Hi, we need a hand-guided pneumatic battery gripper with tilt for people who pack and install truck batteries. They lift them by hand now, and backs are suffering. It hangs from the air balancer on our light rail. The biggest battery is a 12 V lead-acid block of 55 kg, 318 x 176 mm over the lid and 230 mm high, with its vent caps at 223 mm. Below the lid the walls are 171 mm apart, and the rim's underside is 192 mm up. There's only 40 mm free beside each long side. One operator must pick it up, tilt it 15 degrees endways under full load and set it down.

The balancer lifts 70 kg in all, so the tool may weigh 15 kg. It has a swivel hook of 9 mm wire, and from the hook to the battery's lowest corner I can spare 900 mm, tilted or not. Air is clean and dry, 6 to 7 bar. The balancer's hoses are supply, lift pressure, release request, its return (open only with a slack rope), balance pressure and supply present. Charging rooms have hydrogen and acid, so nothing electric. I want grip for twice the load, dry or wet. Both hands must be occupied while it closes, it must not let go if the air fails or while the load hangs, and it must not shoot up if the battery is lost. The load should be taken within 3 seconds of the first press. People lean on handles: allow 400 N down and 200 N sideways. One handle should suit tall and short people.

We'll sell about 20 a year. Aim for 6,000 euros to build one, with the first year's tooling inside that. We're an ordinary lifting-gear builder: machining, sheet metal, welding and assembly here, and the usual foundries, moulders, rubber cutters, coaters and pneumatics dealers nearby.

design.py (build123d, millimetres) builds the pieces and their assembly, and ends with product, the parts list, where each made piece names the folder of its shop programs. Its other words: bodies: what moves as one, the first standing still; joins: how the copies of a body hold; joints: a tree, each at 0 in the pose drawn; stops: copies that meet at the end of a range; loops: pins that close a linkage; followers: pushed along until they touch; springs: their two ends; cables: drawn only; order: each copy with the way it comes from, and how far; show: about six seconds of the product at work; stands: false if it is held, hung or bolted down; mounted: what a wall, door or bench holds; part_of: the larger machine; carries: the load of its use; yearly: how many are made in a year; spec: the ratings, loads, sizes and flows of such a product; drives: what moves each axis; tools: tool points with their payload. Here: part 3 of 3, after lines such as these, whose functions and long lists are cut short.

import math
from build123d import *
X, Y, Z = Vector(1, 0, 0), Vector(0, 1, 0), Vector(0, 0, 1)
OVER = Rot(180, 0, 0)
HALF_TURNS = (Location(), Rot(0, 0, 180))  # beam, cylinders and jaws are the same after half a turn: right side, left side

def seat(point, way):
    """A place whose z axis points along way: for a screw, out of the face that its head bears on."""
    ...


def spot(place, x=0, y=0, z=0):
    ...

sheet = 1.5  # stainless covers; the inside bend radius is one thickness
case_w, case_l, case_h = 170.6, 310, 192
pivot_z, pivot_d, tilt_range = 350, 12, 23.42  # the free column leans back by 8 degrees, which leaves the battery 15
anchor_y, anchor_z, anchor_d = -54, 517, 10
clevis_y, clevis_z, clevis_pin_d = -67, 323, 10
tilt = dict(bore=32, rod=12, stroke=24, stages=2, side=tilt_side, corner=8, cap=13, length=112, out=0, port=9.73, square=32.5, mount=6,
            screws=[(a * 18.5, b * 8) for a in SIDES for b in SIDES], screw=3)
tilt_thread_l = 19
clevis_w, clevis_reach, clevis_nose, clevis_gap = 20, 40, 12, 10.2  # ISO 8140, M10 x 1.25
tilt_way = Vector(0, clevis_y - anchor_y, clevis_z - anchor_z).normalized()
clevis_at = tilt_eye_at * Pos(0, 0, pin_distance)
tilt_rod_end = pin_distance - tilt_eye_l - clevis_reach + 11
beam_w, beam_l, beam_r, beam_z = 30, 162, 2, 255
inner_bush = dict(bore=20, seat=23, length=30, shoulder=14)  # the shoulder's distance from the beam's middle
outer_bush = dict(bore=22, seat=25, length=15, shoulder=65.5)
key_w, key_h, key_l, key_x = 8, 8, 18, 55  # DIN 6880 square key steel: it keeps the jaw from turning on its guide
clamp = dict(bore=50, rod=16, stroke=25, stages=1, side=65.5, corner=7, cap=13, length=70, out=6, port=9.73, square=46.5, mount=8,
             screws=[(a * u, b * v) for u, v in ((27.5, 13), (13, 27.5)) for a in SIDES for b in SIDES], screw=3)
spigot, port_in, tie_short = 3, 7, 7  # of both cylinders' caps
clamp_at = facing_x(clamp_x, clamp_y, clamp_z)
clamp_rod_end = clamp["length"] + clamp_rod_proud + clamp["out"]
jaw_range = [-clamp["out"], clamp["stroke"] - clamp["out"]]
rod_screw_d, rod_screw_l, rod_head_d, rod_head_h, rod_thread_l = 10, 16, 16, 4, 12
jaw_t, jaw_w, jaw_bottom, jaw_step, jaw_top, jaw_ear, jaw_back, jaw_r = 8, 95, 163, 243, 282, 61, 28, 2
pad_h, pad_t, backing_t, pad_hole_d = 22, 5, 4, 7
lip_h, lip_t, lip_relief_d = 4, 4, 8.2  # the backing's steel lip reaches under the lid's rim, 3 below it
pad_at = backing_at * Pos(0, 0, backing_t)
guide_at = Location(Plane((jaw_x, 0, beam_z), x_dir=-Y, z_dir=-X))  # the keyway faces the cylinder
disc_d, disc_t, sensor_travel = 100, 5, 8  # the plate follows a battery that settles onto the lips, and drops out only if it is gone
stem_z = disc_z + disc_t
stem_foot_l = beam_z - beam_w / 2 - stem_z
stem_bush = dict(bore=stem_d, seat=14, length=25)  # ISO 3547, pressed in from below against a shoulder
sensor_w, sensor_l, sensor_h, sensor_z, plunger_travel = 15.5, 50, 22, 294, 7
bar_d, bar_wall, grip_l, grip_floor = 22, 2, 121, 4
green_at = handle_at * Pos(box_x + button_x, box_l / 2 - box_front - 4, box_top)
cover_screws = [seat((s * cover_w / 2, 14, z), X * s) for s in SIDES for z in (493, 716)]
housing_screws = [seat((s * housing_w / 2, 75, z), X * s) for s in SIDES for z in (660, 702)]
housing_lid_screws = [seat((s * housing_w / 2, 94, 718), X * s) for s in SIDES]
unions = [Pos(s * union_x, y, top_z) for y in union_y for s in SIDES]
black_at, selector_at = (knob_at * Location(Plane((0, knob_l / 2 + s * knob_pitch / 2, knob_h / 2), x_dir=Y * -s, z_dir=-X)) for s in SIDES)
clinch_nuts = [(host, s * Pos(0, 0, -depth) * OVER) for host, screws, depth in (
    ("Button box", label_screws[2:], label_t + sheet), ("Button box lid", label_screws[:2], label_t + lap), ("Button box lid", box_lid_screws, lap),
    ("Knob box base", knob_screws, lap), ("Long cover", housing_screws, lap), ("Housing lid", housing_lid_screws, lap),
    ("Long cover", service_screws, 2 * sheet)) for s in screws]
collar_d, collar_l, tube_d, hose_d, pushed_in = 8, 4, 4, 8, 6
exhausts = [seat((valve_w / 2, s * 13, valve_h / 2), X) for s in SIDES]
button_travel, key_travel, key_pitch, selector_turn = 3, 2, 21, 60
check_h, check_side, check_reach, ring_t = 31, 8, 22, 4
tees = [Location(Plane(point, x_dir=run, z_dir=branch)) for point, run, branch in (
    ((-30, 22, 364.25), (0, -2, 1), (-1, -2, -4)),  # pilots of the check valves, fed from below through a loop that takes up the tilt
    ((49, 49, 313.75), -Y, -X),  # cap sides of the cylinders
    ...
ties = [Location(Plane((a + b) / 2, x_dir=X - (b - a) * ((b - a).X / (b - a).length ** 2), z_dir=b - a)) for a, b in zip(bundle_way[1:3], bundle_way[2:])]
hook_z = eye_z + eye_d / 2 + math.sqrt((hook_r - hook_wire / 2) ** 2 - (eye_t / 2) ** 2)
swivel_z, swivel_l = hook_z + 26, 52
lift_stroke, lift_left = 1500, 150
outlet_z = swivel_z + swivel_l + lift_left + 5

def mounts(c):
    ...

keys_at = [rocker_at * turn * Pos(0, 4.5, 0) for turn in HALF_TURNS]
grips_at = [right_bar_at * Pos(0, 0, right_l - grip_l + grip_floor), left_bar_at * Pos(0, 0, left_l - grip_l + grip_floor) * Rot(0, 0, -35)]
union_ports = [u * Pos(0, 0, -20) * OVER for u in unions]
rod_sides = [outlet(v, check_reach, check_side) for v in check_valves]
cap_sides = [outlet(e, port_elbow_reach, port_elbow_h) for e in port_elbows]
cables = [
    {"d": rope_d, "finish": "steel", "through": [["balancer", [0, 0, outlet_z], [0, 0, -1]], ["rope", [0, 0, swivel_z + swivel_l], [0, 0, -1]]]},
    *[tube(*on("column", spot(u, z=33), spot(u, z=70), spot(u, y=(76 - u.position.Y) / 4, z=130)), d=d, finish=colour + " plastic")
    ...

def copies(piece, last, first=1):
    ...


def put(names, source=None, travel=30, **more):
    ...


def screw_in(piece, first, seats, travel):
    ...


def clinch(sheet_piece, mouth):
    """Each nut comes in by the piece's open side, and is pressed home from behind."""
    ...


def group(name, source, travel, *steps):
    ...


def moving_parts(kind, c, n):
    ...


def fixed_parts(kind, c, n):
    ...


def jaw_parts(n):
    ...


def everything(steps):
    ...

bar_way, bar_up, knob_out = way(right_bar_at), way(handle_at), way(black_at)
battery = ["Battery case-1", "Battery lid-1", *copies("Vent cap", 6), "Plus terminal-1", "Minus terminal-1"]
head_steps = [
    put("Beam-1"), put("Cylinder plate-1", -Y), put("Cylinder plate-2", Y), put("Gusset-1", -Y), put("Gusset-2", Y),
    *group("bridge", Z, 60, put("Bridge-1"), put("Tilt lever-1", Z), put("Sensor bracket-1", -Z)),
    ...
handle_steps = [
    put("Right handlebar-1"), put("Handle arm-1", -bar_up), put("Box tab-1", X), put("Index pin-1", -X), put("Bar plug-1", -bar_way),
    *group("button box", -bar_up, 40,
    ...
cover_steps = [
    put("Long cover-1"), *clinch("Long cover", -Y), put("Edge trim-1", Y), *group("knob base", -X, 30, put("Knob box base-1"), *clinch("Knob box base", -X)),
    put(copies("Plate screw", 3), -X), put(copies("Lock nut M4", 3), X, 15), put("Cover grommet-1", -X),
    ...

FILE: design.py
# Each weldment is machined and coated, with seats, threads and clamped faces masked, before anything is pressed or screwed into it.
# The tubes are pushed in before the cover or box that hides them is shut; those of the knob box and the housing are led into
# the long cover and plugged through its service opening.
# Each clamp cylinder is pushed against its guide key before its screws are tightened.
# Every screw without a lock nut or a locking patch goes in with medium threadlocker.
order = [
    put("Column-1"), *group("foot", -Z, 30, put("Foot plate-1"), put("Fork-1", -Z)), put("Column cap-1", Z), put("Eye plate-1", Z), put("Fitting tray-1", Y),
    put("Lug plate-1", -Y), put("Handle lug-1", -Y), put(copies("Cylinder lug", 2), -Y), put("Left handlebar-1", -X),
    put("Name plate-1", -Y), put(copies("Cover screw", 22, 21), -Y, 12),
    *group("head", -Z, 60, *head_steps),
    put("Pivot bolt-1", -X, 55), put("Washer M8-3", X, 20), put("Lock nut M8-2", X, 20),
    *group("tilt cylinder", -Y, 60,
           put(fixed_parts("Tilt", tilt, 1) + moving_parts("Tilt", tilt, 1)), put("Tilt eye-1", -tilt_way), put(copies("Eye screw", 4), -tilt_way),
           put(copies("Throttle elbow", 2), X), put("Rod nut-1", tilt_way), put("Clevis-1", tilt_way)),
    put("Anchor pin-1", -X, 40), put("Clip 8-3", -Y, 20), put("Clip 8-4", -Y, 20), put("Clevis pin-1", -X, 28), put("Clip 8-1", -Y, 20),
    put(["Supply union-1", "Small union-1", *copies("Signal union", 2)], Z), put(copies("Panel nut", 4), -Z, 20),
    *group("valves", Y, 80,
           put("Valve plate-1"),
           *[step for n, out in ((1, -X), (2, X)) for step in group(f"main valve {n}", Y, 30, put(f"Main valve-{n}"), put(copies("Silencer", 2 * n, 2 * n - 1), out))],
           put(["Threshold valve-1", "Release valve-1", "Balance valve-1", "Manifold-1"], Y), put(copies("Valve screw", 10) + copies("Manifold screw", 2), Y, 40)),
    put(copies("Valve plate screw", 3), Y), put([*copies("Tee", len(tees)), "Line throttle-1", "Pilot throttle-1", "Shuttle valve-1"], Y, 80),
    *group("cover", Y, 90, *cover_steps), *screw_in("Cover screw", 11, cover_screws, 12),
    *group("housing", Y, 40,
           put("Regulator housing-1"), put(copies("Regulator", 2), -Y, 70), put(copies("Panel nut", 8, 7), Y),
           *group("housing lid", Z, 30, put("Housing lid-1"), *clinch("Housing lid", -Z), put(copies("Signal union", 4, 3), Z), put(copies("Panel nut", 6, 5), -Z)),
           *screw_in("Cover screw", 19, housing_lid_screws, 12)),
    *screw_in("Cover screw", 15, housing_screws, 12), put("Service lid-1", Y), put(copies("Cover screw", 26, 23), Y, 12),
    *group("right handle", X, 120, *handle_steps),
    put("Washer M8-1", -X), put("Handle bolt-1", -X, 35), put("Washer M8-2", X), put("Lock nut M8-1", X), put("Grip-2", -X, 130),
    put(copies("Cable tie", len(ties)), in_place="tied"),
    put(["Hook-1", "Swivel-1"], Z, 40, turn={"at": [0, 0, hook_z], "axis": [0, -1, 0], "angle": 115}), put("Hook latch-1", -X), put("Rope outlet-1", Z),
    put(battery, -Z, 100, aside={name: list(out * jaw_range[1]) for n, out in ((1, X), (2, -X)) for name in jaw_parts(n) + moving_parts("Clamp", clamp, n)})]

bodies = {
    "balancer": ["Rope outlet-1"],
    "rope": ["Swivel-1"],
    "tilt barrel": [*fixed_parts("Tilt", tilt, 1), "Tilt eye-1", *copies("Eye screw", 4), *copies("Throttle elbow", 2)],
    "tilt rod": [*moving_parts("Tilt", tilt, 1), "Rod nut-1", "Clevis-1", "Clevis pin-1", "Clip 8-1"],
    "right jaw": jaw_parts(1) + moving_parts("Clamp", clamp, 1),
    "left jaw": jaw_parts(2) + moving_parts("Clamp", clamp, 2),
    "sensing plate": ["Sensing disc-1", "Disc facing-1", "Disc screw-1", "Sensor stem-1", "Clip 8-2"],
    "plunger": ["Sensor plunger-1"],
    "green button": ["Green button-1"], "black button": ["Black button-1"], "selector": ["Selector knob-1"],
    "red key": ["Red key-1"], "green key": ["Green key-1"],
    "battery": battery}
bodies["head"] = [name for name in everything(head_steps) + copies("Tee", 4) if not any(name in b for b in bodies.values())]
bodies["column"] = [name for name in everything(order) if not any(name in b for b in bodies.values())]


def joint(name, kind, parent, child, point, axis, limits=None, **more):
    return {"name": name, "type": kind, "on": parent, "moves": child, "at": list(point), "axis": list(axis), **({"range": limits} if limits else {}), **more}


def made(material, finish, *names, **more):
    return {name: {"folder": name.lower().replace(" ", "_"), "material": material, "finish": finish, **more} for name in names}


def bought(what, finish, grams, *threads, **more):
    return {"bought": what, "finish": finish, "grams": grams, **({"threads": list(threads)} if threads else {}), **more}


def thread(male, d, pitch, place, depth):
    """A thread that runs down from place."""
    return {"male": male, "d": d, "pitch": pitch, "from": list(place.position), "to": list(spot(place, z=-depth))}


def air(inlet, mouth, bore):
    """A passage from one port to another."""
    return {"of": "air", "bar": 6, "in": list(spot(inlet, z=-1)), "out": list(spot(mouth, z=-1)), "bore": bore}


def cylinder_pieces(kind, c, what, grams, mount_pitch, rod_thread):
    port = thread(False, c["port"], 0.907, seat((0, c["side"] / 2, port_in), Y), 6.5)
    return {f"{kind} barrel": bought(what, "aluminium", grams[0]),
            f"{kind} rear cap": bought(what, "#9094a4 paint", grams[1], port, *[thread(False, c["mount"], mount_pitch, m, c["cap"]) for m in mounts(c)],
                                       *[thread(False, c["screw"], 0.5, Pos(*p, c["cap"]), c["cap"]) for p in c["screws"]]),
            f"{kind} front cap": bought(what, "#9094a4 paint", grams[2], port),
            f"{kind} piston rod": bought(what, "chrome", grams[3], rod_thread),
            f"{kind} tie screw": bought(what, "zinc steel", grams[4], thread(True, c["screw"], 0.5, Pos(0, 0, c["length"] - tie_short), 10)),
            f"{kind} piston seal": bought(what, "green rubber", grams[5], material="TPU"),
            f"{kind} wear band": bought(what, "beige plastic", grams[6], material="PTFE"),
            f"{kind} rod bush": bought(what, "bronze", grams[7]),
            f"{kind} rod seal": bought(what, "green rubber", grams[8], material="TPU"),
            f"{kind} cap seal": bought(what, "black rubber", 0.2, material="rubber NBR")}


YELLOW = "#f5e400 paint"
CLAMP = "compact air cylinder ISO 21287, 50 bore x 25 stroke, M8 rod thread, double-acting, 10 bar"
TILT = "compact tandem air cylinder, ISO 21287 ends, 2 stages of 32 bore x 24 stroke, elastic end cushions, double-acting, 10 bar"
BUTTON, KEYS = "22 mm panel button or selector switch", "22 mm double push button"
SENSOR = "two-stage plunger valve, 3/2 normally open then 3/2 normally shut, 7 mm travel, 4 mm push-in, 10 bar"
HOOK, BATTERY = "swivel hook with latch, 250 kg, swaged to the balancer's rope", "12 V lead-acid battery"
neck, union_thread = thread(True, 22, 1, Location(), 11), thread(True, 12, 1, Location(), 11.5)
behind_panel = thread(False, 22, 1, Pos(0, 0, -sheet), 10)

pieces = {
    **made("structural steel S355", YELLOW, "Column", "Lug plate", "Column cap", "Eye plate", "Foot plate", "Fork", "Cylinder lug", "Handle lug", "Handle arm",
           "Beam", "Bridge", "Tilt lever", "Cylinder plate", "Gusset", "Sensor bracket", "Jaw"),
    **made("mild steel S235", YELLOW, "Fitting tray", "Left handlebar", "Right handlebar", "Box tab", "Sensing disc"),
    **made("stainless steel 304", "stainless steel", "Long cover", "Service lid", "Regulator housing", "Housing lid", "Name plate", "Knob box",
           "Knob box base", "Button box", "Button box lid", "Pad backing", "Guide rod"),
    **made("stainless spring steel 301", "stainless steel", "Sensor spring"),
    **made("aluminium 5052-H32", "#701c2c paint", "Label plate"),
    **made("aluminium 6061-T6", "aluminium", "Valve plate"),
    **made("free-cutting steel 11SMnPb30", "zinc steel", "Rod spacer"),
    **made("stainless steel 303", "stainless steel", "Sensor stem"),
    **made("steel C45", "zinc steel", "Pivot bolt", "Anchor pin"),
    **made("phosphor bronze", "bronze", "Pivot bush"),
    **made("rubber NR", "#4a3820 rubber", "Jaw pad"),  # soft gum rubber, as used to line tanks for battery acid
    **made("rubber EPDM", "black rubber", "Disc facing"),

    **cylinder_pieces("Clamp", clamp, CLAMP, (260, 150, 135, 140, 4, 2, 1.5, 4, 1), 1.25, thread(False, 8, 1.25, Pos(0, 0, clamp_rod_end), 16)),
    **cylinder_pieces("Tilt", tilt, TILT, (268, 68, 60, 153, 6, 1.2, 1, 3, 0.7), 1, thread(True, 10, 1.25, Pos(0, 0, tilt_rod_end), tilt_thread_l)),
    "Tilt eye": bought("swivel flange ISO 15552 MP6 for 32 bore, 10 mm eye", "aluminium", 65),
    "Clevis": bought("rod clevis ISO 8140 M10x1.25", "zinc steel", 73, thread(False, 10, 1.25, seat((0, 0, -clevis_reach), -Z), 20)),
    "Clevis pin": bought("clevis pin 10 x 23, grooved", "zinc steel", 17),
    **{name: bought("PTFE-lined wrapped plain bush ISO 3547 {bore}x{seat}x{length}".format(**bush), "bronze", grams)
       for name, bush, grams in (("Guide bush", inner_bush, 23), ("Outer bush", outer_bush, 13), ("Stem bush", stem_bush, 8))},
    "Guide key": bought(f"square parallel key {key_w}x{key_h}x{key_l}, round-ended, DIN 6880 key steel", "steel", 8),
    "Rod screw": bought(f"low-head shoulder screw {rod_screw_d} x {rod_screw_l}, M8, hexagon socket", "zinc steel", 20,
                        thread(True, 8, 1.25, Pos(0, 0, -rod_screw_l), rod_thread_l)),
    "Main valve": bought("5/2 valve, air pilot at both ends, 4 mm push-in, 10 bar", "aluminium", 85, *[thread(False, 5, 0.8, e, 5) for e in exhausts]),
    "Threshold valve": bought("3/2 pressure sequence valve, normally shut, settable 2 to 8 bar, set to 5.7, 4 mm push-in", "dark grey paint", 45),
    "Release valve": bought("3/2 pressure-operated valve, normally open, settable 0.5 to 3 bar, set to 1.5, 4 mm push-in", "dark grey paint", 45),
    "Balance valve": bought("3/2 memory valve for two inlets, detented, air pilot at both ends, 4 mm push-in, 10 bar", "aluminium", 75),
    "Line throttle": bought("in-line one-way flow control valve, 4 mm push-in", "black plastic", 8),
    "Pilot throttle": bought("in-line one-way flow control valve, low flow, 7 l/min at most, 4 mm push-in", "black plastic", 8),
    "Shuttle valve": bought("in-line shuttle valve (OR), 4 mm push-in, 10 bar", "black plastic", 10),
    "Manifold": bought("push-in distributor block, 1 x 8 mm to 8 x 4 mm", "#28487c plastic", 45),
    "Silencer": bought("sintered silencer M5", "brass", 2, thread(True, 5, 0.8, Location(), 4)),
    "Regulator": bought("miniature pressure regulator 0.5 to 7 bar, panel mount", "dark grey plastic", 40, thread(True, 12, 1, Pos(0, 0, 8), 8 + sheet)),
    "Sensor valve": bought(SENSOR, "black plastic", 40), "Sensor plunger": bought(SENSOR, "brass", 3),
    "Supply union": bought("bulkhead union M12x1, 8 mm hose to 8 mm push-in", "brass", 50, union_thread),
    "Signal union": bought("bulkhead union M12x1, 8 mm hose to 4 mm push-in", "brass", 58, union_thread),
    "Small union": bought("bulkhead union M12x1, 4 mm hose to 4 mm push-in", "brass", 62, union_thread),
    "Check valve": bought("pilot-operated check valve G1/8, 4 mm push-in", "nickel", 40,
                          thread(True, clamp["port"], 0.907, Pos(0, 0, -ring_t), 6), thread(False, 5, 0.8, Pos(0, 0, check_h), 5)),
    "Port seal": bought("sealing ring G1/8", "black plastic", 0.4),
    "Small elbow": bought("swivel push-in elbow M5, 4 mm", "nickel", 9, thread(True, 5, 0.8, Location(), 4)),
    "Throttle elbow": bought("swivel push-in elbow G1/8 with two-way needle throttle, no check valve, 4 mm", "nickel", 16, thread(True, tilt["port"], 0.907, Location(), 6)),
    "Port elbow": bought("swivel push-in elbow G1/8, 4 mm", "nickel", 12, thread(True, clamp["port"], 0.907, Location(), 6)),
    "Cable tie": bought("cable tie 3.5 mm", "black plastic", 0.3, material="PA6"),
    "Tee": bought("push-in tee 4 mm", "black plastic", 3),
    "Button bezel": bought(BUTTON, "chrome", 25, neck), "Green button": bought(BUTTON, "#50d8b8 plastic", 4),
    "Black button": bought(BUTTON, "black plastic", 5), "Selector knob": bought(BUTTON, "black plastic", 10),
    "Key housing": bought(KEYS, "#401818 plastic", 10, neck), "Red key": bought(KEYS, "#f05040 plastic", 3), "Green key": bought(KEYS, "#50d8b8 plastic", 3),
    "Button valve": bought("3/2 panel valve, 4 mm push-in", "dark grey plastic", 20, behind_panel),
    "Twin valve": bought("twin 3/2 panel valve, 4 mm push-in", "dark grey plastic", 25, behind_panel),
    "Grip": bought("ergonomic hand grip for 22 mm bar", "#202028 rubber", 60, material="TPE"),
    "Bar plug": bought("ribbed tube plug for 22 x 2", "black rubber", 2.8, material="TPE"),
    "Edge trim": bought("edge trim for 1.5 mm sheet, cut to length", "black rubber", 1.5, material="rubber EPDM"),
    "Index pin": bought("hardened dowel pin ISO 8734, 3 m6 x 14", "steel", 0.8),
    "Clinch nut": {"bought": "CLINCH M3", "finish": "stainless steel"},  # the hardened grade, for stainless sheet
    "Box grommet": bought("grommet for 26 mm hole", "black rubber", 1.3, material="rubber EPDM"),
    "Cover grommet": bought("grommet for 20 mm hole", "black rubber", 1.2, material="rubber EPDM"),
    "Hook": bought(HOOK, "zinc steel", 56), "Hook latch": bought(HOOK, "stainless steel", 0.6), "Swivel": bought(HOOK, "zinc steel", 67),
    "Rope outlet": bought("rope outlet of the air balancer", "dark grey plastic", 15),
    "Battery case": bought(BATTERY, "#d8d6dc plastic", 24000, prop=True), "Battery lid": bought(BATTERY, "white plastic", 900, prop=True),
    "Vent cap": bought(BATTERY, "#4870e0 plastic", 10, prop=True),
    "Plus terminal": bought(BATTERY, "#e84028 plastic", 30, prop=True), "Minus terminal": bought(BATTERY, "black plastic", 30, prop=True),
    **{name: {"bought": what, "finish": "zinc steel"} for name, what in {
        "Handle bolt": "ISO4017 M8x30", "Washer M8": "ISO7089 M8", "Washer M3": "ISO7089 M3",
        "Valve plate screw": "ISO7380 M3x8", "Lock nut M8": "ISO7040 M8", "Lock nut M4": "ISO10511 M4",
        "Lock nut M3": "ISO10511 M3", "Panel nut": "ISO4035 M12x1", "Rod nut": "ISO4035 M10x1.25",
        "Eye screw": "ISO7380 M6x16", "Box screw": "ISO7380 M4x6", "Cover screw": "ISO7380 M3x6", "Plate screw": "ISO7380 M4x10", "Valve screw": "ISO4762 M3x25",
        "Manifold screw": "ISO4762 M3x30", "Sensor screw": "ISO4762 M3x25", "Cylinder screw": "ISO4762 M8x16",
        "Pad screw": "ISO10642 M3x10", "Disc screw": "ISO10642 M5x16", "Clip 8": "DIN6799 8"}.items()}}

welds = [  # MAG fillets and grooves, drawn without their beads
    *[("Column-1", other) for other in ("Column cap-1", "Foot plate-1", "Lug plate-1", "Left handlebar-1")],
    *[("Lug plate-1", other) for other in ("Handle lug-1", "Cylinder lug-1", "Cylinder lug-2")], ("Right handlebar-1", "Box tab-1"),
    ("Column cap-1", "Eye plate-1"), ("Column cap-1", "Fitting tray-1"), ("Foot plate-1", "Fork-1"), ("Right handlebar-1", "Handle arm-1"),
    ("Beam-1", "Bridge-1"), ("Bridge-1", "Tilt lever-1"), ("Bridge-1", "Sensor bracket-1"),
    *[pair for n in (1, 2) for pair in (("Beam-1", f"Cylinder plate-{n}"), ("Beam-1", f"Gusset-{n}"),
                                        (f"Cylinder plate-{n}", f"Gusset-{n}"), (f"Jaw-{n}", f"Guide rod-{n}"))]]
presses = [*[(b, "Beam-1") for b in [*copies("Guide bush", 2), *copies("Outer bush", 2), *copies("Guide key", 2), "Stem bush-1"]],
           *[(b, "Tilt lever-1") for b in copies("Pivot bush", 2)],
           *[(f"Clinch nut-{k}", f"{host}-1") for k, (host, _) in enumerate(clinch_nuts, 1)],
           ("Index pin-1", "Handle arm-1"), ("Bar plug-1", "Right handlebar-1"),
           ("Grip-1", "Right handlebar-1"), ("Grip-2", "Left handlebar-1")]
glued = [("Jaw pad-1", "Pad backing-1"), ("Jaw pad-2", "Pad backing-2"), ("Disc facing-1", "Sensing disc-1")]

# Ratings are the pistons' at 6 bar, peaks at 7 bar, both before friction
# Seals and the guide (friction 0.08) leave 750 N at each pad at 6 bar. Gum rubber on a dry case (0.75, assumed) then holds 1120 N, twice the battery's 540 N.
# A wet or acid-filmed case slips 3 mm, and its lid's rim then stands on the two steel lips, 2 x 2 x 95 mm: 2.8 MPa at twice the load.
# The jaw's 90 N m gives 28 MPa in the weld round the guide's collar, and 86 MPa in the rod.
# 55 kg asks 36 N m at 15 degrees, which takes 23 at the pivot while the column hangs freely. Both pistons push; one draws the head back level, with 27 N m.
jaw_force = 0.6 * math.pi / 4 * (clamp["bore"] ** 2 - clamp["rod"] ** 2)  # N, pulling
tilt_force = 0.6 * math.pi / 4 * (2 * tilt["bore"] ** 2 - tilt["rod"] ** 2)  # N, pushing
tilt_torque = round(tilt_force * 0.0515)  # N m, on the 51.5 mm of lever that are left at full tilt
jaws_open = {"right jaw": jaw_range[1], "left jaw": jaw_range[1]}
battery_out = {"set down": 100}

product = {
    "name": "Pneumatic battery gripper, 55 kg",
    "yearly": 20,
    "part_of": "air balancer on a light rail",
    "stands": False,
    "mounted": ["Rope outlet-1"],
    "pieces": pieces,
    "bodies": bodies,
    "joins": [*[[*pair, how] for pairs, how in ((welds, "weld"), (presses, "press"), (glued, "glue")) for pair in pairs], ["Hook-1", "Eye plate-1", "linked"]],

    "joints": [
        joint("lift", "cord", "balancer", "rope", (0, 0, outlet_z), -Z, [-lift_left, lift_stroke - lift_left], holds_by="load"),
        joint("swivel", "hinge", "rope", "column", (0, 0, swivel_z), Z),
        joint("tilt", "hinge", "column", "head", (0, 0, pivot_z), X, [0, tilt_range]),
        joint("tilt barrel", "hinge", "column", "tilt barrel", (0, anchor_y, anchor_z), X),
        joint("tilt rod", "slide", "tilt barrel", "tilt rod", clevis_at.position, tilt_way, [0, tilt["stroke"]]),
        joint("right jaw", "slide", "head", "right jaw", guide_at.position, X, jaw_range, after=battery_out),
        joint("left jaw", "slide", "head", "left jaw", (HALF_TURNS[1] * guide_at).position, -X, jaw_range, after=battery_out),
        joint("sensing plate", "slide", "head", "sensing plate", (0, 0, beam_z), Z, [-sensor_travel, 0], after={**jaws_open, **battery_out}),
        joint("plunger", "slide", "head", "plunger", (0, 0, sensor_z), Z, [-plunger_travel, 0]),
        # Buttons and keys come back by their own springs, and the selector has its own detent.
        joint("green button", "slide", "column", "green button", green_at.position, -bar_up, [0, button_travel], holds_by="hand"),
        joint("black button", "slide", "column", "black button", black_at.position, -knob_out, [0, button_travel], holds_by="hand"),
        joint("red key", "slide", "column", "red key", keys_at[0].position, -bar_up, [0, key_travel], holds_by="hand"),
        joint("green key", "slide", "column", "green key", keys_at[1].position, -bar_up, [0, key_travel], holds_by="hand"),
        joint("selector", "hinge", "column", "selector", selector_at.position, -knob_out, [0, selector_turn], holds_by=["Selector knob-1", "Button bezel-3"]),
        joint("set down", "slide", "head", "battery", (0, 0, case_h), -Z, [0, 100], comes_out=True, after=jaws_open, holds_by=["Jaw pad-1", "Battery case-1"])],
    "loops": [{"between": ["tilt rod", "head"], "at": [0, clevis_y, clevis_z], "axis": list(X)}],
    "followers": [{"joint": "plunger", "between": ["Sensor plunger-1", "Sensor stem-1"], "toward": -1}],
    "stops": [{"joint": "tilt", "at": 0, "between": ["Tilt piston rod-1", "Tilt rear cap-1"]},
              {"joint": "tilt", "at": tilt_range, "between": ["Tilt piston rod-1", "Tilt front cap-1"]},
              {"joint": "sensing plate", "at": 0, "between": ["Sensor stem-1", "Stem bush-1"]},
              {"joint": "sensing plate", "at": -sensor_travel, "between": ["Clip 8-2", "Beam-1"]}],
    "springs": [{"copy": "Sensor spring-1", "from": ["sensing plate", [0, 0, stem_z]], "to": ["head", [0, 0, stem_z + stem_foot_l]]}],
    "drives": [
        {"joint": "tilt", "by": ["Tilt barrel-1", "Tilt piston rod-1"], "rated": tilt_torque, "peak": round(tilt_torque * 7 / 6), "speed": 10},
        # The jaws' brake is the check valve, which traps the closing air if the supply fails
        *[{"joint": f"{side} jaw", "by": [f"Clamp barrel-{n}", f"Clamp piston rod-{n}"], "rated": round(jaw_force), "peak": round(jaw_force * 7 / 6),
           "speed": 35, "brake": True} for n, side in ((1, "right"), (2, "left"))]],
    "tools": [{"on": "Beam-1", "at": [0, 0, jaw_bottom + pad_h / 2], "payload_kg": 55}],
    "carries": [{"on": copies("Pad backing", 2), "newtons": 540}],
    "cables": cables,
    "order": order,
    "show": [
        {"move": {"red key": key_travel, **jaws_open}, "seconds": 0.5},
        {"move": {"lift": -100, "set down": 100, "sensing plate": -sensor_travel}, "seconds": 0.7},
        {"move": {"red key": 0, "lift": -sensor_travel, "set down": sensor_travel}, "seconds": 0.7},
        {"move": {"lift": 0, "set down": 0, "sensing plate": 0, "green button": button_travel, "black button": button_travel}, "seconds": 0.2},
        {"move": {"right jaw": 0, "left jaw": 0}, "seconds": 0.5},
        {"move": {"lift": -140, "green button": 0, "black button": 0}, "seconds": 0.8},
        {"move": {"swivel": 70, "selector": selector_turn, "green key": key_travel}, "seconds": 0.8},
        {"move": {"tilt": tilt_range}, "seconds": 1},
        {"move": {"selector": 0}, "seconds": 0.2},
        {"move": {"tilt": 0, "green key": 0, "swivel": 0}, "seconds": 1},
        {"move": {"lift": 0}, "seconds": 0.7}],
    "spec": {
        "grams": 13000,
        # Twice the load on dry rubber asks 720 N at each pad, which is 1020 N of each piston before seal and guide friction
        "work": [*[{"drive": f"{side} jaw", "by": "fluid", "out": f"{side} jaw", "travel": clamp["stroke"], "newtons": 1020, "rated": round(jaw_force)}
                   for side in ("right", "left")],
                 {"drive": "tilt rod", "by": "fluid", "out": "tilt", "travel": tilt_range, "newtons": 36000, "rated": round(tilt_force)}],
        "loads": [*[{"in": name, "bar": 7} for name in ("Clamp barrel-1", "Clamp barrel-2", "Tilt barrel-1")],
                  *[{"on": f"Pad backing-{n}", "newtons": 540, "way": list(-Z), "at": list(spot(turn * pad_at, y=pad_h + lip_h, z=lip_t - 1))}
                    for n, turn in enumerate(HALF_TURNS, 1)],  # twice the rated load, on the lips alone
                  *[{"on": bar, "newtons": newtons, "way": list(push), "at": list(spot(grip, z=grip_l / 2))}
                    for bar, grip, side in zip(("Right handlebar-1", "Left handlebar-1"), grips_at, (X, Y)) for newtons, push in ((400, -Z), (200, side))]],
        "flows": [air(unions[0] * Pos(0, 0, 31), union_ports[0], hose_d),
                  air(rod_sides[0], clamp_at * Pos(0, clamp["bore"] * 0.38, clamp["length"] - clamp["cap"] - spigot) * OVER, 2.4),
                  air(cap_sides[0], clamp_at * Pos(0, clamp["bore"] * 0.38, clamp["cap"] + spigot), 2.4)]},
}
